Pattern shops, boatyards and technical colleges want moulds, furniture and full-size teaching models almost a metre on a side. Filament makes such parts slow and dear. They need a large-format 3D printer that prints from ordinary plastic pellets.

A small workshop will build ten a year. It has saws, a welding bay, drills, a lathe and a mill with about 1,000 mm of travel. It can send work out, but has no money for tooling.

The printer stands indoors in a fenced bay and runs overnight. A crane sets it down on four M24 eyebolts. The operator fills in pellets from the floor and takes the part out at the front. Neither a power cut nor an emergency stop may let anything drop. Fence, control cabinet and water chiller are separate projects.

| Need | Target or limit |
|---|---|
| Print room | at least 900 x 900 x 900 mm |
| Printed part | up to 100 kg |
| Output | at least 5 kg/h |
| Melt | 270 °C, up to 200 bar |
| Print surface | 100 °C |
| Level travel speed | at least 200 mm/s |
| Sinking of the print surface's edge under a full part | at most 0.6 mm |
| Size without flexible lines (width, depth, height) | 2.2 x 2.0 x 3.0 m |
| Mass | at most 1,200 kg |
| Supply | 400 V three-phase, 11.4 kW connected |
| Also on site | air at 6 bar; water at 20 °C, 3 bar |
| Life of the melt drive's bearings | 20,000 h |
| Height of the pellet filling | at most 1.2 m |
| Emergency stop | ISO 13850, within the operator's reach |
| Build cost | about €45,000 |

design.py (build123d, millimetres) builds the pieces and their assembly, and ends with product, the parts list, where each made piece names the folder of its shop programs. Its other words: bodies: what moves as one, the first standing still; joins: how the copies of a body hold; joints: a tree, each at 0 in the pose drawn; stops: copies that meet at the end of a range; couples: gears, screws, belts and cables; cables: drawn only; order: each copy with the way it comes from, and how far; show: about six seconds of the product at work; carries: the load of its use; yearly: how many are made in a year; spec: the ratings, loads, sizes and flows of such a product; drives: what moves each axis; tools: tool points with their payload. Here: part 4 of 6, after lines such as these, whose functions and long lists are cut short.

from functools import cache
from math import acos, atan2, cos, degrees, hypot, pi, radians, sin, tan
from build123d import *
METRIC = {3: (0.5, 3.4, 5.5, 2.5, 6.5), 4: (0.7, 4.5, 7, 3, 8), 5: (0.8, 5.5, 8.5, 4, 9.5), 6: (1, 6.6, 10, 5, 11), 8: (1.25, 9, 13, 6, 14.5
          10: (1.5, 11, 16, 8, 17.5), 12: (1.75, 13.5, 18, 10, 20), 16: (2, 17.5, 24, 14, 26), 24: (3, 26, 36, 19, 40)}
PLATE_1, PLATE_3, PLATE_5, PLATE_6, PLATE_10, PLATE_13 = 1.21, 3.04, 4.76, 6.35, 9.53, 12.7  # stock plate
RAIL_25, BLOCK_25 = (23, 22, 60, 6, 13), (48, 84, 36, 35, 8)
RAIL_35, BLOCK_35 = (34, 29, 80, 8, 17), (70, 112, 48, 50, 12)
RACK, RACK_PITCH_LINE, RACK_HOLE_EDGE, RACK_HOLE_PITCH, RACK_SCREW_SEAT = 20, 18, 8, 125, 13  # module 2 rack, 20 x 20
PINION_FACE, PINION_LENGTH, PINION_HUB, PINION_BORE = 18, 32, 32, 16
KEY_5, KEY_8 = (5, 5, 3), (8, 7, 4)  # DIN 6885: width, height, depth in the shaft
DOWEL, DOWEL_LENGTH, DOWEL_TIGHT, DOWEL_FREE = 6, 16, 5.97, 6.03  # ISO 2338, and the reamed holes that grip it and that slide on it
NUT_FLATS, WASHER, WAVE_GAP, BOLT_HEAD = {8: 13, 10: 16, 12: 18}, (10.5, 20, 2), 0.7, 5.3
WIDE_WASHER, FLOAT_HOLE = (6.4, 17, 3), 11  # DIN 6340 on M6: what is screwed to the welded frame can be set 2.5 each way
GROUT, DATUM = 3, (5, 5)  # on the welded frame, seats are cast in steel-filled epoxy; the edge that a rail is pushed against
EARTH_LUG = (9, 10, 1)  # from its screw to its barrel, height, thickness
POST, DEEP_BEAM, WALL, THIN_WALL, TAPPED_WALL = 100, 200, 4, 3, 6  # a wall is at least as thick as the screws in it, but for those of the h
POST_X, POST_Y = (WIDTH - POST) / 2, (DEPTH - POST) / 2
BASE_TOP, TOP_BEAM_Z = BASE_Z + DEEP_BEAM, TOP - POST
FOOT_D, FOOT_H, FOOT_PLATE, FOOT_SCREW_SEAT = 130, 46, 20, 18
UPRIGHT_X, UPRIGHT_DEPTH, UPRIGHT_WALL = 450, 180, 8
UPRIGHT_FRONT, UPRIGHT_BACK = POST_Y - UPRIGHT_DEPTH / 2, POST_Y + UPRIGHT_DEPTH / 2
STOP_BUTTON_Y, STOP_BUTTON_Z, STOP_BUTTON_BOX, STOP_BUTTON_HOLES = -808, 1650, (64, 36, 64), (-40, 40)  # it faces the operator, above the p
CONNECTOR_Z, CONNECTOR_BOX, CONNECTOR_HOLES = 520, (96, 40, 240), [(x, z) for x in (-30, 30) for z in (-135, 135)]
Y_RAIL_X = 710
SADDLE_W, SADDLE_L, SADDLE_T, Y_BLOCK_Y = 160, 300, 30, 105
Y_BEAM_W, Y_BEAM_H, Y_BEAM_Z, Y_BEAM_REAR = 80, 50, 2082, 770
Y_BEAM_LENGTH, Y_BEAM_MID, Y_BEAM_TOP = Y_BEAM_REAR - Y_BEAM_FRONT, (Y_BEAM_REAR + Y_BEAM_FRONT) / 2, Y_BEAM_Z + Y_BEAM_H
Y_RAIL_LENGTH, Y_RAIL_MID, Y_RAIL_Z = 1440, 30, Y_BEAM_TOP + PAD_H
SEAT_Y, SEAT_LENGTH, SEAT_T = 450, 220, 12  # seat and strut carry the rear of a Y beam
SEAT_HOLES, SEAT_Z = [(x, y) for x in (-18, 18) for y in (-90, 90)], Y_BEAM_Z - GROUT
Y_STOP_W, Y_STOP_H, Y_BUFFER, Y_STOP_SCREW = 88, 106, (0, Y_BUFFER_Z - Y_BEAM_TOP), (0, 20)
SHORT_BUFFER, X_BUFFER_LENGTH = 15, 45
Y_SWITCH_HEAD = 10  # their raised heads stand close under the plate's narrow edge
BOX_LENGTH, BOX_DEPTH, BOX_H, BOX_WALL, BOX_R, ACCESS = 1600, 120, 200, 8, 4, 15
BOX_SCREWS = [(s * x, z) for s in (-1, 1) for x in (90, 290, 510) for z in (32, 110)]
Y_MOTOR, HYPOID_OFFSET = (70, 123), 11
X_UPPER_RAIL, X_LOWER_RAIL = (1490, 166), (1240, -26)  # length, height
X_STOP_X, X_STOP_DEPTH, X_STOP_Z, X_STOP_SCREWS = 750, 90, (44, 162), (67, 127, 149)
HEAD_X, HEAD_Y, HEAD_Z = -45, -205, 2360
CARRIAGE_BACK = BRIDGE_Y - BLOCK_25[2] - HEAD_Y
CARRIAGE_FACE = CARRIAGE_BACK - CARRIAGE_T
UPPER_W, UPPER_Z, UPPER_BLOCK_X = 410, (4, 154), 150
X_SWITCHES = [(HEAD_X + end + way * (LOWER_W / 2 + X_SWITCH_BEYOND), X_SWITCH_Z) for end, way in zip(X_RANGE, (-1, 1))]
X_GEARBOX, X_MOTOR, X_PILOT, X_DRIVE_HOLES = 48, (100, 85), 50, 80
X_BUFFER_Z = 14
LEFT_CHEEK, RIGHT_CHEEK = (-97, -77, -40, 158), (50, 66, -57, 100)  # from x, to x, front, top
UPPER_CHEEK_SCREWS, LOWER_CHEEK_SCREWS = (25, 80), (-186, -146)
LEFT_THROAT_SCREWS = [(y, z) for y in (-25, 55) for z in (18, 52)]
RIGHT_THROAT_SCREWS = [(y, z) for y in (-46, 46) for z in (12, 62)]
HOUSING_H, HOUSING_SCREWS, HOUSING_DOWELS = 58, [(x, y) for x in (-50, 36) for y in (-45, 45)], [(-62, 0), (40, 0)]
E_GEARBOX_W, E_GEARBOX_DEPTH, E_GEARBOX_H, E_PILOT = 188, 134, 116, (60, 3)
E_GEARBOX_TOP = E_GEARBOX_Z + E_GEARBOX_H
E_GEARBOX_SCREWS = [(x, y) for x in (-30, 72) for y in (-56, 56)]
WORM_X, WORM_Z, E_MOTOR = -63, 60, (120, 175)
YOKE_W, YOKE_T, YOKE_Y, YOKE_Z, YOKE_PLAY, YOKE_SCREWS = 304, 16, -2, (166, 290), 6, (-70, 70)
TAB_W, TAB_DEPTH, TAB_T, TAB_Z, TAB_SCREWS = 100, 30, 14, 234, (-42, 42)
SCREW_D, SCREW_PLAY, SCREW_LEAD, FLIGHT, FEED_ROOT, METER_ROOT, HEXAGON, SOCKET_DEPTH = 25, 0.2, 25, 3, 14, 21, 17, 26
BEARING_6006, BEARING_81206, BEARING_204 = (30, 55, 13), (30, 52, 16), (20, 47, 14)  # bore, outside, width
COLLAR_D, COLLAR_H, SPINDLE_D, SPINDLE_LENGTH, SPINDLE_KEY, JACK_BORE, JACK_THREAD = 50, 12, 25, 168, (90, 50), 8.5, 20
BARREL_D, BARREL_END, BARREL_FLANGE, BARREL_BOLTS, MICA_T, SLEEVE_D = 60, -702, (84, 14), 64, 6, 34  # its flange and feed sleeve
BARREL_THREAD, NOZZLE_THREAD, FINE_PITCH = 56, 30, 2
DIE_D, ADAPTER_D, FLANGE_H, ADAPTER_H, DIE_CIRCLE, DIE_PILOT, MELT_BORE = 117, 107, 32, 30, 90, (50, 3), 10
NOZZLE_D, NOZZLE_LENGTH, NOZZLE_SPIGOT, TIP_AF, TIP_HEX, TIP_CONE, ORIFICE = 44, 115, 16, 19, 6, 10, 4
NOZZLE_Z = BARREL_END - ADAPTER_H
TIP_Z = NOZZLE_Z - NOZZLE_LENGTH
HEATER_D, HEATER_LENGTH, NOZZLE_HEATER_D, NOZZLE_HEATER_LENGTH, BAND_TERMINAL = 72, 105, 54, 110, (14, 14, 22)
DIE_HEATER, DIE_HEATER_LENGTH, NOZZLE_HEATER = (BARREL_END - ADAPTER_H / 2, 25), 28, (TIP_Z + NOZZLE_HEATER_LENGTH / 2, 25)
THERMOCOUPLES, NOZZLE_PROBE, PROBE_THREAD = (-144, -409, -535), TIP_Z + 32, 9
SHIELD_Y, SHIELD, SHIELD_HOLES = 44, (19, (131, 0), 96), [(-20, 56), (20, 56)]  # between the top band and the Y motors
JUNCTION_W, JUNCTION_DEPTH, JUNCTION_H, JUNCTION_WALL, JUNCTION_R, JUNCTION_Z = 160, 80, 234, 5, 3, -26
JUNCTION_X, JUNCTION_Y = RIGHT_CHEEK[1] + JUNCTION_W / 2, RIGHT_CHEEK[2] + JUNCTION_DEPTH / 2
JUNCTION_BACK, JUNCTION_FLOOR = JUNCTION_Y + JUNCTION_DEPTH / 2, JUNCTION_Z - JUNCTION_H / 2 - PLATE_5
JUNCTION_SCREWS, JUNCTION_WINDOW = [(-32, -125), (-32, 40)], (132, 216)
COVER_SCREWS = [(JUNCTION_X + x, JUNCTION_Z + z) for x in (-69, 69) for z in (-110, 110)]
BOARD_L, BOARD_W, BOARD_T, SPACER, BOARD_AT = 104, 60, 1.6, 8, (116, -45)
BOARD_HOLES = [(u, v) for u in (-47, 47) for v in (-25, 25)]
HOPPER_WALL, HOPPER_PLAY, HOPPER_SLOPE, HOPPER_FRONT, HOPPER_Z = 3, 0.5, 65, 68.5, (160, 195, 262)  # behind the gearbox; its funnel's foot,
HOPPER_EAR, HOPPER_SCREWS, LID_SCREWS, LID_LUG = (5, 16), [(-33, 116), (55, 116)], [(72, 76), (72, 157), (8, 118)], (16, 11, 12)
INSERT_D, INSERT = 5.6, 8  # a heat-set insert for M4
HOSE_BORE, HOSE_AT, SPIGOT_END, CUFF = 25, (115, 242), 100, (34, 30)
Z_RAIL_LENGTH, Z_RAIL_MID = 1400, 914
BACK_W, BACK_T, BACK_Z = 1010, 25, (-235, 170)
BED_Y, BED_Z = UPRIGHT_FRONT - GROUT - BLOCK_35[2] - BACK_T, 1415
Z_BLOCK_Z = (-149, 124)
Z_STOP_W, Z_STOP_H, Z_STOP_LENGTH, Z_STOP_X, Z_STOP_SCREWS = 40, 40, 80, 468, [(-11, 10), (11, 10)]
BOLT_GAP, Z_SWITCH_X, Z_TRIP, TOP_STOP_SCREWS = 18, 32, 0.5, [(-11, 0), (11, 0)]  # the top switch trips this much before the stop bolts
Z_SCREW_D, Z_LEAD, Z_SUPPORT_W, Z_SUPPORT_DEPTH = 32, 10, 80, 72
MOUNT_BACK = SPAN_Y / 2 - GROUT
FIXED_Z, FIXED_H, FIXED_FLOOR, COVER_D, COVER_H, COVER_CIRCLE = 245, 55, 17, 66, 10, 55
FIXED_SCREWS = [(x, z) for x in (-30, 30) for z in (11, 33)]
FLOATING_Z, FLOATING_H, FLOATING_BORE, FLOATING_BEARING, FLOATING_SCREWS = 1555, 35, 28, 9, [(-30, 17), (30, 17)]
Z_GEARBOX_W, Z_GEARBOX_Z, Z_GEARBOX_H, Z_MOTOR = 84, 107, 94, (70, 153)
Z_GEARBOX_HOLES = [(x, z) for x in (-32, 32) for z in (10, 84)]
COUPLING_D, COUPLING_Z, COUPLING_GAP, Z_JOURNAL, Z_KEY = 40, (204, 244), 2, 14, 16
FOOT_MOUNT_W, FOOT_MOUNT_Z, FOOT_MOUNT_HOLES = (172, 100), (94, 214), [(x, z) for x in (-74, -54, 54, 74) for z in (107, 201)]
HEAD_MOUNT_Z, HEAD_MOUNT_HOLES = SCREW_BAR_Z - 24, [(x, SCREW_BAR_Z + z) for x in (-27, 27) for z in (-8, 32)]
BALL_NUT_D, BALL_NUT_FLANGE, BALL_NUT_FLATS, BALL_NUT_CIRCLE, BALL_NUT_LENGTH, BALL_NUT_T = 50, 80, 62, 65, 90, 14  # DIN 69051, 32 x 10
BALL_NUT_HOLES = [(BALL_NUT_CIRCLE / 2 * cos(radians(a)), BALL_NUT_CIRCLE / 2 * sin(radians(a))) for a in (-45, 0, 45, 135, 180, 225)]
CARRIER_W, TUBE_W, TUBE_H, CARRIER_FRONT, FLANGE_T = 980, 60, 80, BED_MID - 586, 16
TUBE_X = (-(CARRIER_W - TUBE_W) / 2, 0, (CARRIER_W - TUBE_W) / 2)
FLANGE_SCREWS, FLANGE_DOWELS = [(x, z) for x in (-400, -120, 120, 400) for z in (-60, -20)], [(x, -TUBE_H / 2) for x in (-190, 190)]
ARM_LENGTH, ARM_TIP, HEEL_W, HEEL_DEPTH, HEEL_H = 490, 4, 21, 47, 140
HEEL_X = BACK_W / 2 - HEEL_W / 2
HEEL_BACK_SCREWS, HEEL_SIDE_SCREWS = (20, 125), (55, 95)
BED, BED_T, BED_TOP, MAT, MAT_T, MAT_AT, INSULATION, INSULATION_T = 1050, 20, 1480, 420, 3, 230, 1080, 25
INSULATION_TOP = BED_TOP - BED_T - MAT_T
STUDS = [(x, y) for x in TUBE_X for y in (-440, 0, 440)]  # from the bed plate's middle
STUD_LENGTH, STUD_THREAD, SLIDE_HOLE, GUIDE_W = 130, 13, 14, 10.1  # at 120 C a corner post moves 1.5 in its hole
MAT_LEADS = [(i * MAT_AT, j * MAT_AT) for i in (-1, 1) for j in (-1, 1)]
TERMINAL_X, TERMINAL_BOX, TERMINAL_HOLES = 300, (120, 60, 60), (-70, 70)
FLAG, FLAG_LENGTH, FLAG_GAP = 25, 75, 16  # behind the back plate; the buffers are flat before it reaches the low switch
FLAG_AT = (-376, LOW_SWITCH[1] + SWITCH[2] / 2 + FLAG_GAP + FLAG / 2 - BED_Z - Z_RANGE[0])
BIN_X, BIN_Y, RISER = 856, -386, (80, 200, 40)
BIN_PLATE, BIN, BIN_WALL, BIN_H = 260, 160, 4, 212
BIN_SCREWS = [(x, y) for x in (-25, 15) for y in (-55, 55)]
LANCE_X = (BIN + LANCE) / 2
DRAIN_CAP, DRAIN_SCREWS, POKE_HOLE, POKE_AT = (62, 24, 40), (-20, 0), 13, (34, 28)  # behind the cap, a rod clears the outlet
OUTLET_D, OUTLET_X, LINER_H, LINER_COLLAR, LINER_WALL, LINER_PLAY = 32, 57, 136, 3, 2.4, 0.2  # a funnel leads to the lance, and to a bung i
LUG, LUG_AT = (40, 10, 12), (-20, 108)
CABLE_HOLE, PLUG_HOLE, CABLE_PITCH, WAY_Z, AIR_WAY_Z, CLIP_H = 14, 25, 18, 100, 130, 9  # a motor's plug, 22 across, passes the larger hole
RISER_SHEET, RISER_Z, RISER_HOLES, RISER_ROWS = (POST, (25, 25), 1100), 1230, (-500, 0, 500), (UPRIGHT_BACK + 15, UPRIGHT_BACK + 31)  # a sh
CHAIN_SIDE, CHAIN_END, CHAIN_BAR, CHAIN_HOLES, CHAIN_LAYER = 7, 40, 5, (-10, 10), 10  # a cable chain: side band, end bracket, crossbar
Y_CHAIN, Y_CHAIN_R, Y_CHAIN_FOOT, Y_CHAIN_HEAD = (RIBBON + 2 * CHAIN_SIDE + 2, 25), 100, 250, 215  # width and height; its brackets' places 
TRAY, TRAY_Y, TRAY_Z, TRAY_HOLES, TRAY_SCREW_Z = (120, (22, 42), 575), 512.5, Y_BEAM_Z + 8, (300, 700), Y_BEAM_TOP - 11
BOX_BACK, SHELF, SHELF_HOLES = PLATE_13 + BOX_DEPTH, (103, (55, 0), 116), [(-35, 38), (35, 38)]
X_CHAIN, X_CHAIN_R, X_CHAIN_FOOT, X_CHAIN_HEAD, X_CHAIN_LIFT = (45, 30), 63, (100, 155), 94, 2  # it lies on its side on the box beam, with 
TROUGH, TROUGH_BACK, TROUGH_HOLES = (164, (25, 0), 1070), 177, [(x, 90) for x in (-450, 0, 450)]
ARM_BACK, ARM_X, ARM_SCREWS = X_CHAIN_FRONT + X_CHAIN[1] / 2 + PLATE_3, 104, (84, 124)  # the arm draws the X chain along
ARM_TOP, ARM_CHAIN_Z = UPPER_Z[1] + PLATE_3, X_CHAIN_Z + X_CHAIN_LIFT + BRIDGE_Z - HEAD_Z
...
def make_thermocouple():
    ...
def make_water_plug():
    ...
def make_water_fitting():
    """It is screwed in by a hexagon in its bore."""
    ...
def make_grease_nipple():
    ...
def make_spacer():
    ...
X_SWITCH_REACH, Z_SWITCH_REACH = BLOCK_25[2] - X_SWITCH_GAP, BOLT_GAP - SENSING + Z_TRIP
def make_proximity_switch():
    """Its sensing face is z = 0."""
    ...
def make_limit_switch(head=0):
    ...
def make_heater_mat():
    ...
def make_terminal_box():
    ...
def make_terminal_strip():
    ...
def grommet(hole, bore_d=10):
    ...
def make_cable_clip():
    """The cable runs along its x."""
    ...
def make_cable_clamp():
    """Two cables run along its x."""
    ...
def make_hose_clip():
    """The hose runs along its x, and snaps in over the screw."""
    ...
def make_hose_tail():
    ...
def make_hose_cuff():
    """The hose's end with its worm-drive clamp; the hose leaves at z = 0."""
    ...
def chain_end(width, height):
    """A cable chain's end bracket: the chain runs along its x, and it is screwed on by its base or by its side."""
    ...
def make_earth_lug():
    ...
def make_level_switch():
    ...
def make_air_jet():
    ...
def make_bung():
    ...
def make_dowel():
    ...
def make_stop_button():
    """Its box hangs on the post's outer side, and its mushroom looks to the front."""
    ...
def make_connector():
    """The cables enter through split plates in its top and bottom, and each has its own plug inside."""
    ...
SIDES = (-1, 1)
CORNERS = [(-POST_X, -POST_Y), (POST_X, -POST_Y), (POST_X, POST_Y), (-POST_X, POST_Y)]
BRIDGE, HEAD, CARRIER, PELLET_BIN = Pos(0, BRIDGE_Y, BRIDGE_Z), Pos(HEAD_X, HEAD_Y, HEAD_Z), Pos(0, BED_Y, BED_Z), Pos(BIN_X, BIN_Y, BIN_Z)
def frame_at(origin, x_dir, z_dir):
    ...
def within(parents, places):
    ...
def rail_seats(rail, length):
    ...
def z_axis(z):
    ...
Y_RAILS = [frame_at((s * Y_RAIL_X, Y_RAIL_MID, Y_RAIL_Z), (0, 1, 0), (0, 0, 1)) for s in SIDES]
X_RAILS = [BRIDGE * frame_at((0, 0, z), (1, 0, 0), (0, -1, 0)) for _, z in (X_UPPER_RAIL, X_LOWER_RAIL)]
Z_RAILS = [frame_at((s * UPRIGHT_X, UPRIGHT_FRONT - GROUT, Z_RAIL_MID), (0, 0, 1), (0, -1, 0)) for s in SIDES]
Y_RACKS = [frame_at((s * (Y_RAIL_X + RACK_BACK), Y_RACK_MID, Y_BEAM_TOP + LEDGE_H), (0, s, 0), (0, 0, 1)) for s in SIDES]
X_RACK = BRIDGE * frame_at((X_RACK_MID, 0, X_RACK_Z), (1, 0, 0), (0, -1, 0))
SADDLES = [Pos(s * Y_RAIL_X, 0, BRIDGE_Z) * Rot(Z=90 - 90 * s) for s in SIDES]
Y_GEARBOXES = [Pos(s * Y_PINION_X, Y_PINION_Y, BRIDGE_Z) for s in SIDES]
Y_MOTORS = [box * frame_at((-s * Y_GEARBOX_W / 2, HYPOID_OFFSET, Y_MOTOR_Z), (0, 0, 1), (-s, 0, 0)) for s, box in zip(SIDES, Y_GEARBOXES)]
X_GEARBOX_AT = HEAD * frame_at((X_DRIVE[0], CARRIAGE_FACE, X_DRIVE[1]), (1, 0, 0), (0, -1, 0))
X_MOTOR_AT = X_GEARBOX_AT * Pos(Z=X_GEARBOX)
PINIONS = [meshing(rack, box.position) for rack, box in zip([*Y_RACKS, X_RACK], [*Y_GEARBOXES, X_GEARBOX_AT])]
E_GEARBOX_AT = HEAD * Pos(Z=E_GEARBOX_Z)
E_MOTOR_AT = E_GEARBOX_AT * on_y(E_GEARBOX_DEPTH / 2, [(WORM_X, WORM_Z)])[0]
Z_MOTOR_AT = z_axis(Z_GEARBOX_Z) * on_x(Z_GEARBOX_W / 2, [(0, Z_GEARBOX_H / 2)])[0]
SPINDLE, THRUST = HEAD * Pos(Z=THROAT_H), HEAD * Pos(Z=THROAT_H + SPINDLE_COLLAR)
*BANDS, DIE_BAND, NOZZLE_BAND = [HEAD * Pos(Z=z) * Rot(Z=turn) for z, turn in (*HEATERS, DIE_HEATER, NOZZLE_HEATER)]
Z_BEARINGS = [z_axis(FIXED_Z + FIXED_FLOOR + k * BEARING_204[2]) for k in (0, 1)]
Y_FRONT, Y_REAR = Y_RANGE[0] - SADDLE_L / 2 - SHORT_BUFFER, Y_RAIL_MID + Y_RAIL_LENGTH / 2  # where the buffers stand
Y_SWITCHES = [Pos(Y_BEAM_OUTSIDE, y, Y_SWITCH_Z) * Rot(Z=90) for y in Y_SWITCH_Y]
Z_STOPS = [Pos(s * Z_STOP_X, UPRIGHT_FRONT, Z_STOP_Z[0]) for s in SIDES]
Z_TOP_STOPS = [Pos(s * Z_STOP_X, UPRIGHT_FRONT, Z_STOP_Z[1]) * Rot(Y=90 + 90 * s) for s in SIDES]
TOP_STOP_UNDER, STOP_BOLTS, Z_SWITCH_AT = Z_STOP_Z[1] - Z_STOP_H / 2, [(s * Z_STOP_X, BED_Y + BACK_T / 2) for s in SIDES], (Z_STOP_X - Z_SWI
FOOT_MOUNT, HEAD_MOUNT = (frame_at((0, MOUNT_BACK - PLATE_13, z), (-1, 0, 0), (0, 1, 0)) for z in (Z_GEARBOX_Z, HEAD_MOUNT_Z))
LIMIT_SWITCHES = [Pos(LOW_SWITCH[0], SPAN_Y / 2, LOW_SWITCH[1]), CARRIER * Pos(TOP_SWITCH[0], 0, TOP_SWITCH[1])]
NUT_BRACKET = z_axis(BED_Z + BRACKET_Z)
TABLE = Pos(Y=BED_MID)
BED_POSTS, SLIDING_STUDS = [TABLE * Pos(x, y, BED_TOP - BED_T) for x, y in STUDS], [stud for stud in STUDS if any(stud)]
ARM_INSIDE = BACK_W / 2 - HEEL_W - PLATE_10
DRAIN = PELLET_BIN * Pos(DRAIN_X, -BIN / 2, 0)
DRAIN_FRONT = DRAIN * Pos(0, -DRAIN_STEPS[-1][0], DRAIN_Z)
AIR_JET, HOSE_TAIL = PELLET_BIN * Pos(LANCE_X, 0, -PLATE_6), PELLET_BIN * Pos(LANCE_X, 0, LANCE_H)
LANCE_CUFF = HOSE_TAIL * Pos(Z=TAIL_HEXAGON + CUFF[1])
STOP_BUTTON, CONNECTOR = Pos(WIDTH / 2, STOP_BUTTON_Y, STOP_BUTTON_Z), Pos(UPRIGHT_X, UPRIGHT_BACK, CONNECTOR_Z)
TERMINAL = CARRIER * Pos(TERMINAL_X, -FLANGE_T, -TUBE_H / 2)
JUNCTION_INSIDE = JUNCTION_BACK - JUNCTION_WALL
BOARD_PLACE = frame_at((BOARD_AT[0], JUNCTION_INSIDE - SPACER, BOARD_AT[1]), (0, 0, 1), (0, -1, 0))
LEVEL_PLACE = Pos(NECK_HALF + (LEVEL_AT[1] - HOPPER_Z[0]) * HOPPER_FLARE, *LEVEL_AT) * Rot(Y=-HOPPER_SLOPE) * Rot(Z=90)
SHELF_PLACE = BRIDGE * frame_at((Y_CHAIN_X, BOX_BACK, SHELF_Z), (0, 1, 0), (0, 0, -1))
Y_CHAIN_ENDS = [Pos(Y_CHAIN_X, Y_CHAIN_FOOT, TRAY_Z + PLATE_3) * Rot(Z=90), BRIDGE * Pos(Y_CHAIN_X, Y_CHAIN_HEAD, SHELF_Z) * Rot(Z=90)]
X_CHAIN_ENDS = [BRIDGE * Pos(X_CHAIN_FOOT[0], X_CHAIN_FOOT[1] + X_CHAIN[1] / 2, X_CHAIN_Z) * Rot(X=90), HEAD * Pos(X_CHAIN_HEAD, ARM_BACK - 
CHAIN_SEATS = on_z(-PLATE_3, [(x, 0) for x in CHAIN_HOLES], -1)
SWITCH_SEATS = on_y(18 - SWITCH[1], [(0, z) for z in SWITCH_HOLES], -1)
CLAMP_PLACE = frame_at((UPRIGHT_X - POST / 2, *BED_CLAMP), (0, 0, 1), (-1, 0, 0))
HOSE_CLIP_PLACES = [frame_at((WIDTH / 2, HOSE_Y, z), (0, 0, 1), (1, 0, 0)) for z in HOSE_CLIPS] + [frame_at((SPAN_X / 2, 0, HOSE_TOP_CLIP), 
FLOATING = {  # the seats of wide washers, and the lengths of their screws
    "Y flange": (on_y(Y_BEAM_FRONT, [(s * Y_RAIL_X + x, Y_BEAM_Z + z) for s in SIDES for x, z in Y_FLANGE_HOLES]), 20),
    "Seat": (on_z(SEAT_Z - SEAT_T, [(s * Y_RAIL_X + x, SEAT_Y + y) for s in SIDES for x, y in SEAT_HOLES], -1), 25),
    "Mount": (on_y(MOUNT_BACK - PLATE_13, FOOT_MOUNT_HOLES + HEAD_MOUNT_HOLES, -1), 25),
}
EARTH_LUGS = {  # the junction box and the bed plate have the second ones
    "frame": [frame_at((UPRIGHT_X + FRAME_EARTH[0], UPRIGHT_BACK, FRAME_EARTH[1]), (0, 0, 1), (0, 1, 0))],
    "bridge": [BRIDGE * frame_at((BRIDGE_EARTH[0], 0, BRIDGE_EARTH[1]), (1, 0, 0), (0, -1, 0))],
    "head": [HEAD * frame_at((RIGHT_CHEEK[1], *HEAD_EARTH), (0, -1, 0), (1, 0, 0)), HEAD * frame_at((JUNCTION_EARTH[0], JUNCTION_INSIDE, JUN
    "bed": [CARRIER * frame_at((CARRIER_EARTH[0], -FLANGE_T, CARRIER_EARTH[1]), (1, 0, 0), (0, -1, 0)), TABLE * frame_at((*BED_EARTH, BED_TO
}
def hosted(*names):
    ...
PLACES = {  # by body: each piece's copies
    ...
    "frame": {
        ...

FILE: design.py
        "Head mount": [HEAD_MOUNT],
        "Fixed block": [z_axis(FIXED_Z)],
        "Bearing cover": [z_axis(FIXED_Z + FIXED_H - COVER_H)],
        "Floating block": [z_axis(FLOATING_Z)],
        "Fixed outer ring": Z_BEARINGS,
        "Floating outer ring": [z_axis(FLOATING_Z + FLOATING_BEARING)],
        "Z gearbox": [z_axis(Z_GEARBOX_Z)],
        "Z motor": [Z_MOTOR_AT],
        "Z stator": [Z_MOTOR_AT],
        "Low switch": LIMIT_SWITCHES[:1],
        "Stop button": [STOP_BUTTON],
        "Connector": [CONNECTOR],
        **hosted("Frame grommet", "Frame split grommet", "Frame clip"),
        "Cable clamp": [CLAMP_PLACE],
        "Hose clip": HOSE_CLIP_PLACES,
        "Frame earth lug": EARTH_LUGS["frame"],
        "Bin riser": [Pos(POST_X, BIN_Y, BASE_TOP + RISER[2])],
        "Bin plate": [PELLET_BIN * Pos(Z=-PLATE_6)],
        "Bin": [PELLET_BIN],
        "Lance": [PELLET_BIN * Pos(X=LANCE_X)],
        "Bin liner": [PELLET_BIN],
        "Bung": [PELLET_BIN * Pos(OUTLET_X, 0, -PLATE_6)],
        "Air jet": [AIR_JET],
        "Hose tail": [HOSE_TAIL],
        "Lance cuff": [LANCE_CUFF],
        "Drain block": [DRAIN],
        "Drain cap": [DRAIN_FRONT],
        "Bin lug": [PELLET_BIN * Pos(LUG_AT[0], -BIN / 2, LUG_AT[1])],
    },
    "bridge": {
        "Y block": within(Y_RAILS, [Pos(X=s * Y_BLOCK_Y - Y_RAIL_MID) for s in SIDES]),
        "Saddle": SADDLES,
        "Box beam": [BRIDGE],
        "Bridge plate": [BRIDGE],
        "Left Y gearbox": Y_GEARBOXES[:1],
        "Right Y gearbox": Y_GEARBOXES[1:],
        "Y motor": Y_MOTORS,
        "Y stator": Y_MOTORS,
        "Upper X rail": X_RAILS[:1],
        "Lower X rail": X_RAILS[1:],
        "X rack": [X_RACK],
        "X stop": [BRIDGE * frame_at((x, 0, 0), (0, -1, 0), (-1, 0, 0)) for x in (-X_STOP_X, X_STOP_X + PLATE_10)],
        "Saddle dowel": within(BRIDGE, on_z(-DOWEL_LENGTH / 2, SADDLE_DOWELS)),
        **hosted("Bridge split grommet", "Bridge clip"),
        "Bridge earth lug": EARTH_LUGS["bridge"],
        "X switch": within(BRIDGE, on_y(-X_SWITCH_REACH, X_SWITCHES, -1)),
        "Chain shelf": [SHELF_PLACE],
        "Y chain head": Y_CHAIN_ENDS[1:],
        "Chain trough": [BRIDGE * frame_at((0, TROUGH_BACK, BOX_H), (0, -1, 0), (0, 0, 1))],
        "X chain foot": X_CHAIN_ENDS[:1],
    },

    "head": {
        "Upper X block": within(X_RAILS[0], [Pos(X=HEAD_X + x) for x, _ in UPPER_BLOCKS]),
        "Lower X block": within(X_RAILS[1], [Pos(X=HEAD_X + x) for x, _ in LOWER_BLOCKS]),
        **{name: [HEAD] for name in ("Upper carriage", "Lower carriage", "Left cheek", "Right cheek", "Throat", "Barrel washer", "Barrel", "Hopper", "Junction box")},
        "X buffer": [HEAD * seat for s in SIDES for seat in on_x(s * UPPER_W / 2, [(CARRIAGE_MID, X_BUFFER_Z)], s)],
        "X gearbox": [X_GEARBOX_AT],
        "X motor": [X_MOTOR_AT],
        "X stator": [X_MOTOR_AT],
        "Water plug": within(HEAD, WATER_PLUGS),
        "Water fitting": within(HEAD, WATER_FITTINGS),
        "Heat shield": [HEAD * frame_at((0, SHIELD_Y, 0), (0, 1, 0), (0, 0, -1))],
        "Bearing housing": [SPINDLE],
        "Grease nipple": within(SPINDLE, GREASE_WAY),
        "Spindle outer ring": [SPINDLE],
        "Thrust housing ring": [THRUST],
        "E gearbox": [E_GEARBOX_AT],
        "E motor": [E_MOTOR_AT],
        "E stator": [E_MOTOR_AT],
        "Yoke": [HEAD * Pos(0, YOKE_Y, E_GEARBOX_TOP)],
        "Grip tab": [HEAD * Pos(0, -E_GEARBOX_DEPTH / 2, TAB_Z)],
        "Band heater": BANDS,
        "Band terminal": BANDS,
        "Die flange": [HEAD * Pos(Z=BARREL_END)],
        "Die adapter": [HEAD * Pos(Z=BARREL_END)],
        "Die heater": [DIE_BAND],
        "Die terminal": [DIE_BAND],
        "Nozzle body": [HEAD * Pos(Z=NOZZLE_Z)],
        "Nozzle heater": [NOZZLE_BAND],
        "Nozzle terminal": [NOZZLE_BAND],
        "Nozzle tip": [HEAD * Pos(Z=TIP_Z)],
        "Thermocouple": within(HEAD, PROBES),
        "Pressure transducer": [HEAD * GAUGE_PORTS[0]],
        "Rupture disc": [HEAD * GAUGE_PORTS[1]],
        "Junction roof": [HEAD * Pos(Z=JUNCTION_Z + JUNCTION_H / 2)],
        "Junction floor": [HEAD * Pos(Z=JUNCTION_FLOOR)],
        "Junction cover": [HEAD * frame_at((JUNCTION_X, JUNCTION_FRONT, JUNCTION_Z), (1, 0, 0), (0, -1, 0))],
        "Spacer": within(HEAD, on_y(JUNCTION_INSIDE, BOARD_SEATS, -1)),
        "Head board": [HEAD * BOARD_PLACE],
        "Terminal strip": [HEAD * Pos(STRIP_AT[0], JUNCTION_INSIDE, STRIP_AT[1])],
        "Housing dowel": within(SPINDLE, on_z(-DOWEL_LENGTH / 2, HOUSING_DOWELS)),
        **hosted("Head grommet", "Blanking plug", "Head clip"),
        "Cable arm": [HEAD * frame_at((ARM_X, ARM_BACK, ARM_TOP), (0, -1, 0), (0, 0, -1))],
        "X chain head": X_CHAIN_ENDS[1:],
        "Hopper lid": [HEAD * Pos(Z=HOPPER_Z[2])],
        "Lid insert": within(HEAD, on_z(HOPPER_Z[2], LID_SCREWS)),
        "Hopper cuff": within(HEAD, on_x(SPIGOT_END, [HOSE_AT])),
        "Level switch": [HEAD * LEVEL_PLACE],
        "Head earth lug": EARTH_LUGS["head"],
    },
    "bed": {
        "Z block": within(Z_RAILS, [Pos(X=BED_Z + z - Z_RAIL_MID) for z in Z_BLOCK_Z]),
        "Back plate": [CARRIER],
        "Nut bracket": [NUT_BRACKET],
        "Ball nut": [NUT_BRACKET],
        "Carrier flange": [CARRIER],
        "Carrier tube": [Pos(x, CARRIER_FRONT + TUBE_W, BED_Z - TUBE_H / 2) for x in TUBE_X[::2]],
        "Middle tube": [Pos(0, CARRIER_FRONT + TUBE_W, BED_Z - TUBE_H / 2)],
        "Carrier front": [Pos(0, CARRIER_FRONT + TUBE_W / 2, BED_Z - TUBE_H / 2)],
        "Carrier cap": [frame_at((s * (CARRIER_W / 2 - PLATE_3), CARRIER_FRONT + TUBE_W / 2, BED_Z - TUBE_H / 2), (0, 1, 0), (s, 0, 0)) for s in SIDES],
        "Bed arm": [CARRIER * frame_at((x, 0, -TUBE_H), (0, -1, 0), (-1, 0, 0)) for x in (-ARM_INSIDE, ARM_INSIDE + PLATE_10)],
        "Heel": [CARRIER * Pos(s * HEEL_X, 0, BACK_Z[0]) for s in SIDES],
        "Bed plate": [TABLE * Pos(Z=BED_TOP - BED_T)],
        "Heater mat": [TABLE * Pos(x, y, BED_TOP - BED_T) for x, y in MAT_LEADS],
        "Insulation": [TABLE * Pos(Z=INSULATION_TOP)],
        "Bed post": BED_POSTS,
        "Terminal box": [TERMINAL],
        "Flange dowel": within(CARRIER, on_y(DOWEL_LENGTH / 2, FLANGE_DOWELS, -1)),
        **hosted("Bed grommet"),
        "Top switch": LIMIT_SWITCHES[1:],
        "Switch flag": [CARRIER * Pos(FLAG_AT[0], BACK_T, FLAG_AT[1])],
        "Bed earth lug": EARTH_LUGS["bed"],
    },
    "spindle": {
        "Spindle": [SPINDLE],
        "Extruder screw": [HEAD],
        "Spindle inner ring": [SPINDLE],
        "Thrust shaft ring": [THRUST],
        "Spindle key": [SPINDLE * SPINDLE_KEY_AT],
        "Worm wheel": [E_GEARBOX_AT],
    },
    "Z screw": {
        "Ball screw": [z_axis(FIXED_Z)],
        "Fixed inner ring": Z_BEARINGS,
        "Floating inner ring": [z_axis(FLOATING_Z + FLOATING_BEARING)],
        "Lock nut": Z_BEARINGS[:1],
        "Z key": within(z_axis(0), Z_KEYS),
        "Z coupling": [z_axis(COUPLING_Z[0])],
        "Z output": [z_axis(Z_GEARBOX_Z)],
    },
    "rotors": {"Y rotor": Y_MOTORS, "X rotor": [X_MOTOR_AT], "E rotor": [E_MOTOR_AT], "Z rotor": [Z_MOTOR_AT]},
    "pinions": {
        "Pinion": PINIONS,
        "Pinion key": within(PINIONS, [key_place(PINION_BORE / 2, KEY_5, PINION_LENGTH / 2)]),
        "Y output": within(PINIONS[:2], [Pos(Z=-Y_PINION_Z)]),
        "X output": [PINIONS[2] * Pos(Z=-X_PINION_Z)],
    },
}


def earth_screws(body, length=10):
    return {f"{body.capitalize()} earth screw": ("ISO4762", 5, length, within(EARTH_LUGS[body], [Pos(Z=EARTH_LUG[2])]))}


# Set screws, levelling rods and their nuts, and all screws on what moves are put in with thread locker; those on the hot barrel, with anti-seize paste.
FASTENERS = {  # by body: standard, size, length, and the seats
    "frame": {
        "Foot screw": ("ISO4762", 16, 45, on_z(FOOT_SCREW_SEAT, CORNERS, -1)),
        **{f"{name} screw": ("ISO4762", 6, length, within(seats, [Pos(Z=WIDE_WASHER[2])])) for name, (seats, length) in FLOATING.items()},
        "Y rail screw": ("ISO4762", 6, 25, within(Y_RAILS, rail_seats(RAIL_25, Y_RAIL_LENGTH))),
        "Y rack screw": ("ISO4762", 6, 20, within(Y_RACKS, on_z(RACK_SCREW_SEAT, [(x, RACK_HOLE_EDGE) for x in RACK_HOLES]))),
        "Y stop screw": ("ISO4762", 10, 25, on_y(Y_REAR + PLATE_10, [(s * Y_RAIL_X, Y_BEAM_TOP + Y_STOP_SCREW[1]) for s in SIDES])),
        "Y switch screw": ("ISO4762", 4, 25, within(Y_SWITCHES, SWITCH_SEATS)),
        "Riser screw": ("ISO4762", 5, 12, on_y(UPRIGHT_BACK + PLATE_3, [(UPRIGHT_X, RISER_Z + z) for z in RISER_HOLES])),
        "Tray screw": ("ISO10642", 4, 10, on_x(Y_RAIL_X - Y_BEAM_W / 2 - PLATE_3, [(y, TRAY_SCREW_Z) for y in TRAY_HOLES], -1)),
        "Frame chain screw": ("ISO4762", 4, 8, within(Y_CHAIN_ENDS[0], CHAIN_SEATS)),
        "Clamp screw": ("ISO4762", 5, 25, [CLAMP_PLACE * Pos(Z=2 * CLIP_H)]),
        "Hose clip screw": ("ISO4762", 5, 10, within(HOSE_CLIP_PLACES, [Pos(Z=4)])),
        "Z rail screw": ("ISO4762", 8, 30, within(Z_RAILS, rail_seats(RAIL_35, Z_RAIL_LENGTH))),
        "Z stop screw": ("ISO4762", 8, 90, within(Z_STOPS, on_y(-Z_STOP_LENGTH, Z_STOP_SCREWS, -1)) + within(Z_TOP_STOPS, on_y(-Z_STOP_LENGTH, TOP_STOP_SCREWS, -1))),
        "Stop bolt": ("ISO4017", 8, 25, on_z(TOP_STOP_UNDER - BOLT_GAP + BOLT_HEAD, STOP_BOLTS, -1)),
        "Stop nut": ("ISO4032", 8, 6.8, on_z(TOP_STOP_UNDER, STOP_BOLTS, -1)),
        "Z switch nut": ("ISO4035", 12, 6, on_z(TOP_STOP_UNDER + Z_STOP_H, [Z_SWITCH_AT])),
        "Fixed block screw": ("ISO10642", 8, 25, on_y(MOUNT_BACK, [(x, FIXED_Z + z) for x, z in FIXED_SCREWS])),
        "Floating block screw": ("ISO10642", 8, 25, on_y(MOUNT_BACK, [(x, FLOATING_Z + z) for x, z in FLOATING_SCREWS])),
        "Z gearbox screw": ("ISO10642", 6, 25, on_y(MOUNT_BACK, [(x, Z_GEARBOX_Z + z) for x, z in Z_GEARBOX_HOLES])),
        "Cover screw": ("ISO4762", 4, 12, within(z_axis(FIXED_Z + FIXED_H - 5), on_z(0, circle(COVER_CIRCLE, 4)))),
        "Low switch screw": ("ISO4762", 4, 25, within(LIMIT_SWITCHES[0], SWITCH_SEATS)),
        "Button screw": ("ISO4762", 4, 10, within(STOP_BUTTON, on_x(4, [(0, z) for z in STOP_BUTTON_HOLES]))),
        "Connector screw": ("ISO4762", 5, 10, within(CONNECTOR, on_y(4, CONNECTOR_HOLES))),
        "Bin screw": ("ISO4762", 6, 20, within(PELLET_BIN, on_z(0, BIN_SCREWS))),
        "Drain screw": ("ISO4762", 6, 25, within(DRAIN_FRONT, on_y(10 - DRAIN_CAP[1], [(x, 0) for x in DRAIN_SCREWS], -1))),
        **earth_screws("frame"),
    },
    "bridge": {
        "Y block screw": ("ISO4762", 6, 25, within(SADDLES, on_z(-12, square(BLOCK_25[3], (0, -Y_BLOCK_Y), (0, Y_BLOCK_Y))))),
        "Saddle screw": ("ISO4762", 8, 25, within(BRIDGE, on_z(BOX_WALL, SADDLE_BOLTS))),
        "Box screw": ("ISO4762", 8, 20, within(BRIDGE, on_y(PLATE_13 + BOX_WALL, BOX_SCREWS))),
        "Y gearbox screw": ("ISO4762", 8, 35, within(BRIDGE, on_y(PLATE_13 + BOX_WALL, Y_GEARBOX_SCREWS))),
        "X stop screw": ("ISO4762", 5, 30, within(BRIDGE, on_y(PLATE_13 + BOX_WALL, X_STOP_HOLES))),
        "Upper rail screw": ("ISO4762", 6, 25, within(X_RAILS[0], rail_seats(RAIL_25, X_UPPER_RAIL[0]))),
        "Lower rail screw": ("ISO4762", 6, 25, within(X_RAILS[1], rail_seats(RAIL_25, X_LOWER_RAIL[0]))),
        "X rack screw": ("ISO4762", 6, 25, within(X_RACK, on_z(RACK_SCREW_SEAT, [(x, RACK_HOLE_EDGE) for x in RACK_HOLES]))),
        "X switch nut": ("ISO4035", 12, 6, within(BRIDGE, on_y(PLATE_13, X_SWITCHES))),
        "Shelf screw": ("ISO4762", 6, 12, within(BRIDGE, on_y(BOX_BACK + PLATE_3, SHELF_SCREWS))),
        "Trough screw": ("ISO10642", 4, 10, within(BRIDGE, on_z(BOX_H + PLATE_3, TROUGH_HOLES))),
        "Bridge chain screw": ("ISO4762", 4, 8, within(Y_CHAIN_ENDS[1], CHAIN_SEATS) + within(BRIDGE, on_z(BOX_H, [(X_CHAIN_FOOT[0] + x, X_CHAIN_FOOT[1]) for x in CHAIN_HOLES], -1))),
        **earth_screws("bridge"),
    },
    "head": {
        "X block screw": ("ISO4762", 6, 16, within(HEAD, on_y(CARRIAGE_FACE + 7, square(BLOCK_25[3], *UPPER_BLOCKS, *LOWER_BLOCKS), -1))),
        "Cheek screw": ("ISO4762", 8, 25, within(HEAD, on_y(CARRIAGE_BACK - 9, [(x, z) for x in CHEEK_X for z in UPPER_CHEEK_SCREWS + LOWER_CHEEK_SCREWS]))),
        "Throat screw": ("ISO4762", 8, 25, within(HEAD, on_x(LEFT_CHEEK[1] - 7, LEFT_THROAT_SCREWS, -1) + on_x(RIGHT_CHEEK[0] + 7, RIGHT_THROAT_SCREWS))),
        "X drive screw": ("ISO4762", 6, 60, within(X_GEARBOX_AT, on_z(X_GEARBOX, square(X_DRIVE_HOLES)))),
        "Barrel screw": ("ISO4762", 10, 35, within(HEAD, on_z(FLANGE_UNDER, square(BARREL_BOLTS), -1))),
        "Shield screw": ("ISO4762", 4, 8, within(HEAD, on_z(-PLATE_1, SHIELD_HOLES, -1))),
        "Housing screw": ("ISO4762", 10, 60, within(SPINDLE, on_z(HOUSING_H - 17, HOUSING_SCREWS))),
        "E gearbox screw": ("ISO4762", 8, 120, within(E_GEARBOX_AT, on_z(E_GEARBOX_H - 12, E_GEARBOX_SCREWS))),
        "Yoke screw": ("ISO4762", 6, 20, within(HEAD, on_z(YOKE_Z[1] - 7, [(x, YOKE_Y) for x in YOKE_SCREWS]))),
        "Tab screw": ("ISO4762", 5, 25, within(HEAD, on_y(14 - TAB_DEPTH - E_GEARBOX_DEPTH / 2, [(x, TAB_Z) for x in TAB_SCREWS], -1))),
        "Die screw": ("ISO4762", 8, 40, within(HEAD, on_z(BARREL_END + FLANGE_H - 9, circle(DIE_CIRCLE, 6)))),
        "Board screw": ("ISO4762", 3, 6, within(HEAD * BOARD_PLACE, on_z(BOARD_T, BOARD_HOLES))),
        "Junction screw": ("ISO4762", 6, 16, within(HEAD, on_x(RIGHT_CHEEK[1] + JUNCTION_WALL, JUNCTION_SCREWS))),
        "Junction cover screw": ("ISO10642", 4, 10, within(HEAD, on_y(JUNCTION_FRONT - PLATE_5, COVER_SCREWS, -1))),
        "Strip screw": ("ISO4762", 4, 10, within(HEAD, on_y(JUNCTION_BACK, STRIP_SCREWS))),
        "Hopper screw": ("ISO4762", 5, 16, within(HEAD, on_y(E_GEARBOX_DEPTH / 2 + HOPPER_EAR[0], HOPPER_SCREWS))),
        "Lid screw": ("ISO4762", 4, 10, within(HEAD, on_z(HOPPER_Z[2] + HOPPER_WALL, LID_SCREWS))),
        "Arm screw": ("ISO4762", 5, 12, within(HEAD, on_z(ARM_TOP, [(x, CARRIAGE_MID) for x in ARM_SCREWS]))),
        "Head chain screw": ("ISO4762", 4, 8, within(X_CHAIN_ENDS[1], CHAIN_SEATS)),
        **earth_screws("head", 6),
    },
    "bed": {
        "Z block screw": ("ISO4762", 8, 25, within(CARRIER, on_y(10, square(BLOCK_35[3], *Z_BLOCKS), -1))),
        "Bracket screw": ("ISO4762", 10, 35, within(CARRIER, on_y(11, BRACKET_BOLTS, -1))),
        "Ball nut screw": ("ISO4762", 8, 30, within(NUT_BRACKET, on_z(-BALL_NUT_T, BALL_NUT_HOLES, -1))),
        "Flange screw": ("ISO4762", 12, 40, within(CARRIER, on_y(-FLANGE_T, FLANGE_SCREWS, -1))),
        "Heel screw": ("ISO4762", 10, 70, within(CARRIER, on_y(-HEEL_DEPTH, HEEL_BOLTS, -1))),
        "Arm bolt": ("ISO4762", 10, 25, [CARRIER * seat for s in SIDES for seat in on_x(s * ARM_INSIDE, [(-HEEL_DEPTH / 2, BACK_Z[0] + z) for z in HEEL_SIDE_SCREWS], -s)]),
        "Flag screw": ("ISO4762", 8, 90, within(CARRIER, on_y(BACK_T + FLAG_LENGTH, [FLAG_AT]))),
        # each rod stands on a nut, which takes the bed 3 down or 5 up; the centre one is clamped, and wave washers hold the others down, so that they slide as the plate grows
        "Levelling rod": ("ROD", 10, STUD_LENGTH, within(BED_POSTS, on_z(BED_POST_END + 14 - STUD_LENGTH, [(0, 0)], -1))),
        "Levelling nut": ("ISO4032", 10, 8.4, within(TABLE, on_z(BED_Z + WASHER[2], STUDS))),
        "Upper washer": ("ISO7089", 10, WASHER[2], within(TABLE, on_z(BED_Z, STUDS))),
        "Lower washer": ("ISO7089", 10, WASHER[2], within(TABLE, on_z(BED_Z - TUBE_H, STUDS, -1))),
        "Wave washer": ("DIN137", 10, 0.5, within(TABLE, on_z(BED_Z - TUBE_H - WASHER[2], SLIDING_STUDS, -1))),
        "Rod nut": ("ISO7040", 10, 11.4, within(TABLE, on_z(BED_Z - TUBE_H - WASHER[2] - WAVE_GAP, SLIDING_STUDS, -1) + on_z(BED_Z - TUBE_H - WASHER[2], [(0, 0)], -1))),
        **earth_screws("bed"),
        "Terminal screw": ("ISO4762", 5, 12, within(TERMINAL, on_y(-4, [(x, 0) for x in TERMINAL_HOLES], -1))),
        "Top switch screw": ("ISO4762", 4, 25, within(LIMIT_SWITCHES[1], SWITCH_SEATS)),
    },

    "spindle": {"Socket screw": ("ISO4026", 6, 12, within(SPINDLE, on_y(HEXAGON / 2 - 0.04 + 12, [(0, SOCKET_SCREW_Z)])))},
    "Z screw": {"Coupling screw": ("ISO4762", 4, 16, within(z_axis(COUPLING_Z[0]), on_y(-COUPLING_SEAT, COUPLING_SCREWS, -1)))},
    "pinions": {"Pinion screw": ("ISO4026", 5, 8, within(PINIONS, on_y(PINION_HUB / 2, [(0, (PINION_FACE + PINION_LENGTH) / 2)])))},
}
SCREWS = {name: spec for group in FASTENERS.values() for name, spec in group.items()}
AT = {name: places for group in PLACES.values() for name, places in group.items()} | {name: spec[3] for name, spec in SCREWS.items()}


def placed(name, shape=None):
    """The copies of a piece; a fastener brings its own shape."""
    shape = shape or fastener(*SCREWS[name][:3])
    return [place * shape for place in AT[name]]


if __name__ == "__main__":
    block_25, rack = guide_block(RAIL_25, BLOCK_25), make_rack()
    assembly = Compound(children=[
        *placed("Post", make_post()),  # Post
        *placed("Button post", make_button_post()),  # Button post
        *placed("Foot plate", make_foot_plate()),  # Foot plate
        *placed("Foot", make_foot()),  # Foot
        *placed("Post cap", make_post_cap()),  # Post cap
        *placed("Lifting boss", make_lifting_boss()),  # Lifting boss
        *placed("Post plate", make_post_plate()),  # Post plate
        *placed("Front base beam", make_front_base_beam()),  # Front base beam
        *placed("Rear base beam", make_rear_base_beam()),  # Rear base beam
        *placed("Side base beam", make_side_base_beam()),  # Side base beam
        *placed("Crossbeam", make_crossbeam()),  # Crossbeam
        *placed("Long top beam", make_long_top_beam()),  # Long top beam
        *placed("Side top beam", make_side_top_beam()),  # Side top beam
        *placed("Left upright", make_left_upright()),  # Left upright
        *placed("Right upright", make_right_upright()),  # Right upright
        *placed("Screw bar", make_screw_bar()),  # Screw bar
        *placed("Foot lap", make_foot_lap()),  # Foot lap
        *placed("Head lap", make_head_lap()),  # Head lap
        *placed("Side rod", make_side_rod()),  # Side rod
        *placed("Rear rod", make_rear_rod()),  # Rear rod
        *placed("Front rod", make_front_rod()),  # Front rod
        *placed("Strut", make_strut()),  # Strut
        *placed("Beam seat", make_beam_seat()),  # Beam seat
        *placed("Seat grout", grout(Y_BEAM_W - 2 * TAPPED_WALL, SEAT_LENGTH, SEAT_HOLES, 6)),  # Seat grout
        *placed("Y beam", make_y_beam()),  # Y beam
        *placed("Y flange", make_y_flange()),  # Y flange
        *placed("Rail pad", make_rail_pad()),  # Rail pad
        *placed("Y rail", profile_rail(RAIL_25, Y_RAIL_LENGTH)),  # Y rail
        *placed("Y rack", rack),  # Y rack
        *placed("Y stop", make_y_stop()),  # Y stop
        *placed("Buffer block", make_buffer_block()),  # Buffer block
        *placed("Y buffer", buffer(SHORT_BUFFER)),  # Y buffer
        *placed("Y switch", make_limit_switch(Y_SWITCH_HEAD)),  # Y switch
        *placed("Cable tray", make_cable_tray()),  # Cable tray
        *placed("Cable riser", make_cable_riser()),  # Cable riser
        *placed("Y chain foot", chain_end(*Y_CHAIN)),  # Y chain foot
        *placed("Rail grout", grout(Z_RAIL_LENGTH, RAIL_35[0] + 2 * DATUM[0], [(x, 0) for x in row(Z_RAIL_LENGTH, RAIL_35[2])], 8, datum=True)),  # Rail grout
        *placed("Z rail", profile_rail(RAIL_35, Z_RAIL_LENGTH)),  # Z rail
        *placed("Z stop", make_z_stop()),  # Z stop
        *placed("Z buffer", buffer(SHORT_BUFFER)),  # Z buffer
        *placed("Z top stop", make_z_top_stop()),  # Z top stop
        *placed("Z switch", make_proximity_switch()),  # Z switch
        *placed("Foot grout", mount_grout(FOOT_MOUNT_W[0], FOOT_MOUNT_HOLES)),  # Foot grout
        *placed("Head grout", mount_grout(Z_SUPPORT_W, HEAD_MOUNT_HOLES)),  # Head grout
        *placed("Y flange washer", make_wide_washer()),  # Y flange washer
        *placed("Seat washer", make_wide_washer()),  # Seat washer
        *placed("Mount washer", make_wide_washer()),  # Mount washer
        *placed("Foot mount", make_foot_mount()),  # Foot mount
        *placed("Head mount", make_head_mount()),  # Head mount
        *placed("Fixed block", make_fixed_block()),  # Fixed block
        *placed("Bearing cover", make_bearing_cover()),  # Bearing cover
        *placed("Floating block", make_floating_block()),  # Floating block
        *placed("Fixed outer ring", bearing_ring(BEARING_204, True)),  # Fixed outer ring
        *placed("Floating outer ring", bearing_ring(BEARING_204, True)),  # Floating outer ring
        *placed("Z gearbox", make_z_gearbox()),  # Z gearbox
        *placed("Z motor", motor_case(Z_MOTOR, Z_SHAFT, Z_SOCKET, is_round=True)),  # Z motor
        *placed("Z stator", motor_stator(Z_MOTOR, Z_BRAKE)),  # Z stator
        *placed("Low switch", make_limit_switch()),  # Low switch
        *placed("Stop button", make_stop_button()),  # Stop button
        *placed("Connector", make_connector()),  # Connector
        *placed("Frame grommet", grommet(CABLE_HOLE)),  # Frame grommet
        *placed("Frame split grommet", grommet(PLUG_HOLE)),  # Frame split grommet
        *placed("Frame clip", make_cable_clip()),  # Frame clip
        *placed("Cable clamp", make_cable_clamp()),  # Cable clamp
        *placed("Hose clip", make_hose_clip()),  # Hose clip
        *placed("Frame earth lug", make_earth_lug()),  # Frame earth lug
        *placed("Bin riser", make_bin_riser()),  # Bin riser
        *placed("Bin plate", make_bin_plate()),  # Bin plate
        *placed("Bin", make_bin()),  # Bin
        *placed("Lance", make_lance()),  # Lance
        *placed("Air jet", make_air_jet()),  # Air jet
        *placed("Bin liner", make_bin_liner()),  # Bin liner
        *placed("Bung", make_bung()),  # Bung
        *placed("Hose tail", make_hose_tail()),  # Hose tail
        *placed("Lance cuff", make_hose_cuff()),  # Lance cuff
        *placed("Drain block", make_drain_block()),  # Drain block
        *placed("Drain cap", make_drain_cap()),  # Drain cap
        *placed("Bin lug", make_bin_lug()),  # Bin lug
        *placed("Y block", block_25),  # Y block
        *placed("Saddle", make_saddle()),  # Saddle
        *placed("Box beam", make_box_beam()),  # Box beam
        *placed("Bridge plate", make_bridge_plate()),  # Bridge plate
        *placed("Left Y gearbox", y_gearbox(-1)),  # Left Y gearbox
        *placed("Right Y gearbox", y_gearbox(1)),  # Right Y gearbox
        *placed("Y motor", motor_case(Y_MOTOR, Y_SHAFT, Y_SOCKET)),  # Y motor
        *placed("Y stator", motor_stator(Y_MOTOR)),  # Y stator
        *placed("Upper X rail", profile_rail(RAIL_25, X_UPPER_RAIL[0])),  # Upper X rail
        *placed("Lower X rail", profile_rail(RAIL_25, X_LOWER_RAIL[0])),  # Lower X rail
        *placed("X rack", rack),  # X rack
        *placed("X stop", make_x_stop()),  # X stop
        *placed("Saddle dowel", make_dowel()),  # Saddle dowel
        *placed("Bridge split grommet", grommet(PLUG_HOLE)),  # Bridge split grommet
        *placed("Bridge clip", make_cable_clip()),  # Bridge clip
        *placed("Bridge earth lug", make_earth_lug()),  # Bridge earth lug
        *placed("X switch", make_proximity_switch()),  # X switch
        *placed("Chain shelf", make_chain_shelf()),  # Chain shelf
        *placed("Y chain head", chain_end(*Y_CHAIN)),  # Y chain head
        *placed("Chain trough", make_chain_trough()),  # Chain trough
        *placed("X chain foot", chain_end(*X_CHAIN)),  # X chain foot
        *placed("Upper X block", block_25),  # Upper X block
        *placed("Lower X block", block_25),  # Lower X block
        *placed("Upper carriage", make_upper_carriage()),  # Upper carriage
        *placed("Lower carriage", make_lower_carriage()),  # Lower carriage
        *placed("Left cheek", make_left_cheek()),  # Left cheek
        *placed("Right cheek", make_right_cheek()),  # Right cheek
        *placed("Throat", make_throat()),  # Throat
        *placed("Water plug", make_water_plug()),  # Water plug
        *placed("Water fitting", make_water_fitting()),  # Water fitting
        *placed("Heat shield", make_heat_shield()),  # Heat shield
        *placed("Barrel washer", make_barrel_washer()),  # Barrel washer
        *placed("Barrel", make_barrel()),  # Barrel
        *placed("Hopper", make_hopper()),  # Hopper
        *placed("Hopper lid", make_hopper_lid()),  # Hopper lid
        *placed("Lid insert", fastener("INSERT", 4, INSERT)),  # Lid insert
        *placed("Hopper cuff", make_hose_cuff()),  # Hopper cuff
        *placed("X buffer", buffer(X_BUFFER_LENGTH)),  # X buffer
        *placed("X gearbox", make_x_gearbox()),  # X gearbox
        *placed("X motor", motor_case(X_MOTOR, X_SHAFT, X_SOCKET, access=True)),  # X motor
        *placed("X stator", motor_stator(X_MOTOR)),  # X stator
        *placed("Bearing housing", make_bearing_housing()),  # Bearing housing
        *placed("Grease nipple", make_grease_nipple()),  # Grease nipple
        *placed("Spindle outer ring", bearing_ring(BEARING_6006, True)),  # Spindle outer ring
        *placed("Thrust housing ring", thrust_ring(True)),  # Thrust housing ring
        *placed("E gearbox", make_e_gearbox()),  # E gearbox
        *placed("E motor", motor_case(E_MOTOR, E_SHAFT, E_SOCKET, is_round=True)),  # E motor
        *placed("E stator", motor_stator(E_MOTOR)),  # E stator
        *placed("Yoke", make_yoke()),  # Yoke
        *placed("Grip tab", make_grip_tab()),  # Grip tab
        *placed("Band heater", band_heater(BARREL_D, HEATER_D, HEATER_LENGTH)),  # Band heater
        *placed("Band terminal", heater_terminal(HEATER_D)),  # Band terminal
        *placed("Die flange", make_die_flange()),  # Die flange
        *placed("Die adapter", make_die_adapter()),  # Die adapter
        *placed("Die heater", band_heater(ADAPTER_D, DIE_D, DIE_HEATER_LENGTH, (0, 90 - DIE_HEATER[1]))),  # Die heater
        *placed("Die terminal", heater_terminal(DIE_D)),  # Die terminal
        *placed("Nozzle body", make_nozzle_body()),  # Nozzle body
        *placed("Nozzle heater", band_heater(NOZZLE_D, NOZZLE_HEATER_D, NOZZLE_HEATER_LENGTH, (NOZZLE_PROBE - NOZZLE_HEATER[0], 90 - NOZZLE_HEATER[1]))),  # Nozzle heater
        *placed("Nozzle terminal", heater_terminal(NOZZLE_HEATER_D)),  # Nozzle terminal
        *placed("Nozzle tip", make_nozzle_tip()),  # Nozzle tip
        *placed("Thermocouple", make_thermocouple()),  # Thermocouple
        *placed("Pressure transducer", make_transducer()),  # Pressure transducer
        *placed("Rupture disc", make_rupture_disc()),  # Rupture disc
        *placed("Spacer", make_spacer()),  # Spacer
        *placed("Head board", make_head_board()),  # Head board
        *placed("Junction box", make_junction_box()),  # Junction box
        *placed("Junction roof", make_junction_roof()),  # Junction roof
        *placed("Junction floor", make_junction_floor()),  # Junction floor
        *placed("Junction cover", make_junction_cover()),  # Junction cover
        *placed("Terminal strip", make_terminal_strip()),  # Terminal strip
        *placed("Housing dowel", make_dowel()),  # Housing dowel
        *placed("Head grommet", grommet(CABLE_HOLE)),  # Head grommet
        *placed("Blanking plug", grommet(CABLE_HOLE, 0)),  # Blanking plug
        *placed("Head clip", make_cable_clip()),  # Head clip
        *placed("Cable arm", make_cable_arm()),  # Cable arm
        *placed("X chain head", chain_end(*X_CHAIN)),  # X chain head
        *placed("Level switch", make_level_switch()),  # Level switch
        *placed("Head earth lug", make_earth_lug()),  # Head earth lug
        *placed("Z block", guide_block(RAIL_35, BLOCK_35)),  # Z block
        *placed("Back plate", make_back_plate()),  # Back plate
        *placed("Nut bracket", make_nut_bracket()),  # Nut bracket
        *placed("Ball nut", make_ball_nut()),  # Ball nut
        *placed("Carrier flange", make_carrier_flange()),  # Carrier flange
        *placed("Carrier tube", make_carrier_tube()),  # Carrier tube
        *placed("Middle tube", make_middle_tube()),  # Middle tube
        *placed("Carrier front", make_carrier_front()),  # Carrier front
        *placed("Carrier cap", make_carrier_cap()),  # Carrier cap
        *placed("Bed arm", make_bed_arm()),  # Bed arm
        *placed("Heel", make_heel()),  # Heel
        *placed("Bed plate", make_bed_plate()),  # Bed plate
        *placed("Heater mat", make_heater_mat()),  # Heater mat
        *placed("Insulation", make_insulation()),  # Insulation
        *placed("Bed post", make_bed_post()),  # Bed post
        *placed("Terminal box", make_terminal_box()),  # Terminal box
        *placed("Flange dowel", make_dowel()),  # Flange dowel
        *placed("Bed grommet", grommet(CABLE_HOLE)),  # Bed grommet
        *placed("Top switch", make_limit_switch()),  # Top switch
        *placed("Switch flag", make_switch_flag()),  # Switch flag
        *placed("Bed earth lug", make_earth_lug()),  # Bed earth lug
        *placed("Spindle", make_spindle()),  # Spindle
        *placed("Extruder screw", make_extruder_screw()),  # Extruder screw
        *placed("Spindle inner ring", bearing_ring(BEARING_6006, False)),  # Spindle inner ring
        *placed("Thrust shaft ring", thrust_ring(False)),  # Thrust shaft ring
        *placed("Spindle key", parallel_key(KEY_8, SPINDLE_KEY[1])),  # Spindle key
        *placed("Worm wheel", make_worm_wheel()),  # Worm wheel
        *placed("Ball screw", make_ball_screw()),  # Ball screw
        *placed("Fixed inner ring", bearing_ring(BEARING_204, False)),  # Fixed inner ring
        *placed("Floating inner ring", bearing_ring(BEARING_204, False)),  # Floating inner ring
        *placed("Lock nut", make_lock_nut()),  # Lock nut
        *placed("Z key", parallel_key(KEY_5, Z_KEY)),  # Z key
        *placed("Z coupling", make_z_coupling()),  # Z coupling
        *placed("Z output", make_z_output()),  # Z output
        *placed("Y rotor", motor_rotor(Y_MOTOR, Y_SHAFT, Y_INPUT)),  # Y rotor
        *placed("X rotor", motor_rotor(X_MOTOR, X_SHAFT, X_INPUT)),  # X rotor
        *placed("E rotor", motor_rotor(E_MOTOR, E_SHAFT, E_INPUT)),  # E rotor
        *placed("Z rotor", motor_rotor(Z_MOTOR, Z_SHAFT, Z_INPUT, Z_BRAKE)),  # Z rotor
        *placed("Pinion", make_pinion()),  # Pinion
        *placed("Pinion key", parallel_key(KEY_5, PINION_KEY)),  # Pinion key
        *placed("Y output", make_y_output()),  # Y output
        *placed("X output", make_x_output()),  # X output
        *placed("Foot screw"),  # Foot screw
        *placed("Y flange screw"),  # Y flange screw
        *placed("Seat screw"),  # Seat screw
        *placed("Y rail screw"),  # Y rail screw
        *placed("Y rack screw"),  # Y rack screw
        *placed("Y stop screw"),  # Y stop screw
        *placed("Y switch screw"),  # Y switch screw
        *placed("Riser screw"),  # Riser screw
        *placed("Tray screw"),  # Tray screw
        *placed("Frame chain screw"),  # Frame chain screw
        *placed("Clamp screw"),  # Clamp screw
        *placed("Hose clip screw"),  # Hose clip screw
        *placed("Z rail screw"),  # Z rail screw
        *placed("Z stop screw"),  # Z stop screw
        *placed("Stop bolt"),  # Stop bolt
        *placed("Stop nut"),  # Stop nut
        *placed("Z switch nut"),  # Z switch nut
        *placed("Mount screw"),  # Mount screw
        *placed("Fixed block screw"),  # Fixed block screw
        *placed("Floating block screw"),  # Floating block screw
        *placed("Z gearbox screw"),  # Z gearbox screw
        *placed("Cover screw"),  # Cover screw
        *placed("Low switch screw"),  # Low switch screw
        *placed("Button screw"),  # Button screw
        *placed("Connector screw"),  # Connector screw
        *placed("Bin screw"),  # Bin screw
        *placed("Drain screw"),  # Drain screw
        *placed("Frame earth screw"),  # Frame earth screw
        *placed("Y block screw"),  # Y block screw
        *placed("Saddle screw"),  # Saddle screw
        *placed("Box screw"),  # Box screw
        *placed("Y gearbox screw"),  # Y gearbox screw
        *placed("X stop screw"),  # X stop screw
        *placed("Upper rail screw"),  # Upper rail screw
        *placed("Lower rail screw"),  # Lower rail screw
        *placed("X rack screw"),  # X rack screw
        *placed("X switch nut"),  # X switch nut
        *placed("Shelf screw"),  # Shelf screw
        *placed("Trough screw"),  # Trough screw
        *placed("Bridge chain screw"),  # Bridge chain screw
        *placed("Bridge earth screw"),  # Bridge earth screw
        *placed("X block screw"),  # X block screw
        *placed("Cheek screw"),  # Cheek screw
        *placed("Throat screw"),  # Throat screw
        *placed("X drive screw"),  # X drive screw
        *placed("Barrel screw"),  # Barrel screw
        *placed("Shield screw"),  # Shield screw
        *placed("Housing screw"),  # Housing screw
        *placed("E gearbox screw"),  # E gearbox screw
        *placed("Yoke screw"),  # Yoke screw
        *placed("Tab screw"),  # Tab screw
        *placed("Die screw"),  # Die screw
        *placed("Board screw"),  # Board screw
        *placed("Junction screw"),  # Junction screw
        *placed("Junction cover screw"),  # Junction cover screw
        *placed("Strip screw"),  # Strip screw
        *placed("Hopper screw"),  # Hopper screw
        *placed("Arm screw"),  # Arm screw
        *placed("Lid screw"),  # Lid screw
        *placed("Head chain screw"),  # Head chain screw
        *placed("Head earth screw"),  # Head earth screw
        *placed("Z block screw"),  # Z block screw
        *placed("Bracket screw"),  # Bracket screw
        *placed("Ball nut screw"),  # Ball nut screw
        *placed("Flange screw"),  # Flange screw
        *placed("Heel screw"),  # Heel screw
        *placed("Arm bolt"),  # Arm bolt
        *placed("Flag screw"),  # Flag screw
        *placed("Levelling rod"),  # Levelling rod
        *placed("Levelling nut"),  # Levelling nut
        *placed("Upper washer"),  # Upper washer
        *placed("Lower washer"),  # Lower washer
        *placed("Wave washer"),  # Wave washer
        *placed("Rod nut"),  # Rod nut
        *placed("Bed earth screw"),  # Bed earth screw
        *placed("Terminal screw"),  # Terminal screw
        *placed("Top switch screw"),  # Top switch screw
        *placed("Socket screw"),  # Socket screw
        *placed("Coupling screw"),  # Coupling screw
        *placed("Pinion screw"),  # Pinion screw
    ])


# ================================================================ the product
def copies(*names):
    return [f"{name}-{k + 1}" for name in names for k in range(len(AT[name]))]


def some(name, *numbers):
    return [f"{name}-{k}" for k in numbers]


def point(place):
    return [round(v, 3) for v in place.position]


def axis(place):
    return [round(v, 6) for v in Plane(place).z_dir]


def threads(seats, size, depth, male=False, pitch=None):
    return [{"male": male, "d": size, "pitch": pitch or METRIC[size][0], "from": point(seat), "to": point(seat * Pos(Z=-depth))} for seat in seats]


def fine(size, z0, z1, male):
    return [{"male": male, "d": size, "pitch": FINE_PITCH, "from": [0, 0, z0], "to": [0, 0, z1]}]


def bought(name, finish, material, grams, tapped_holes=None):
    return {"bought": name, "finish": finish, "material": material, "grams": grams} | ({"threads": tapped_holes} if tapped_holes else {})
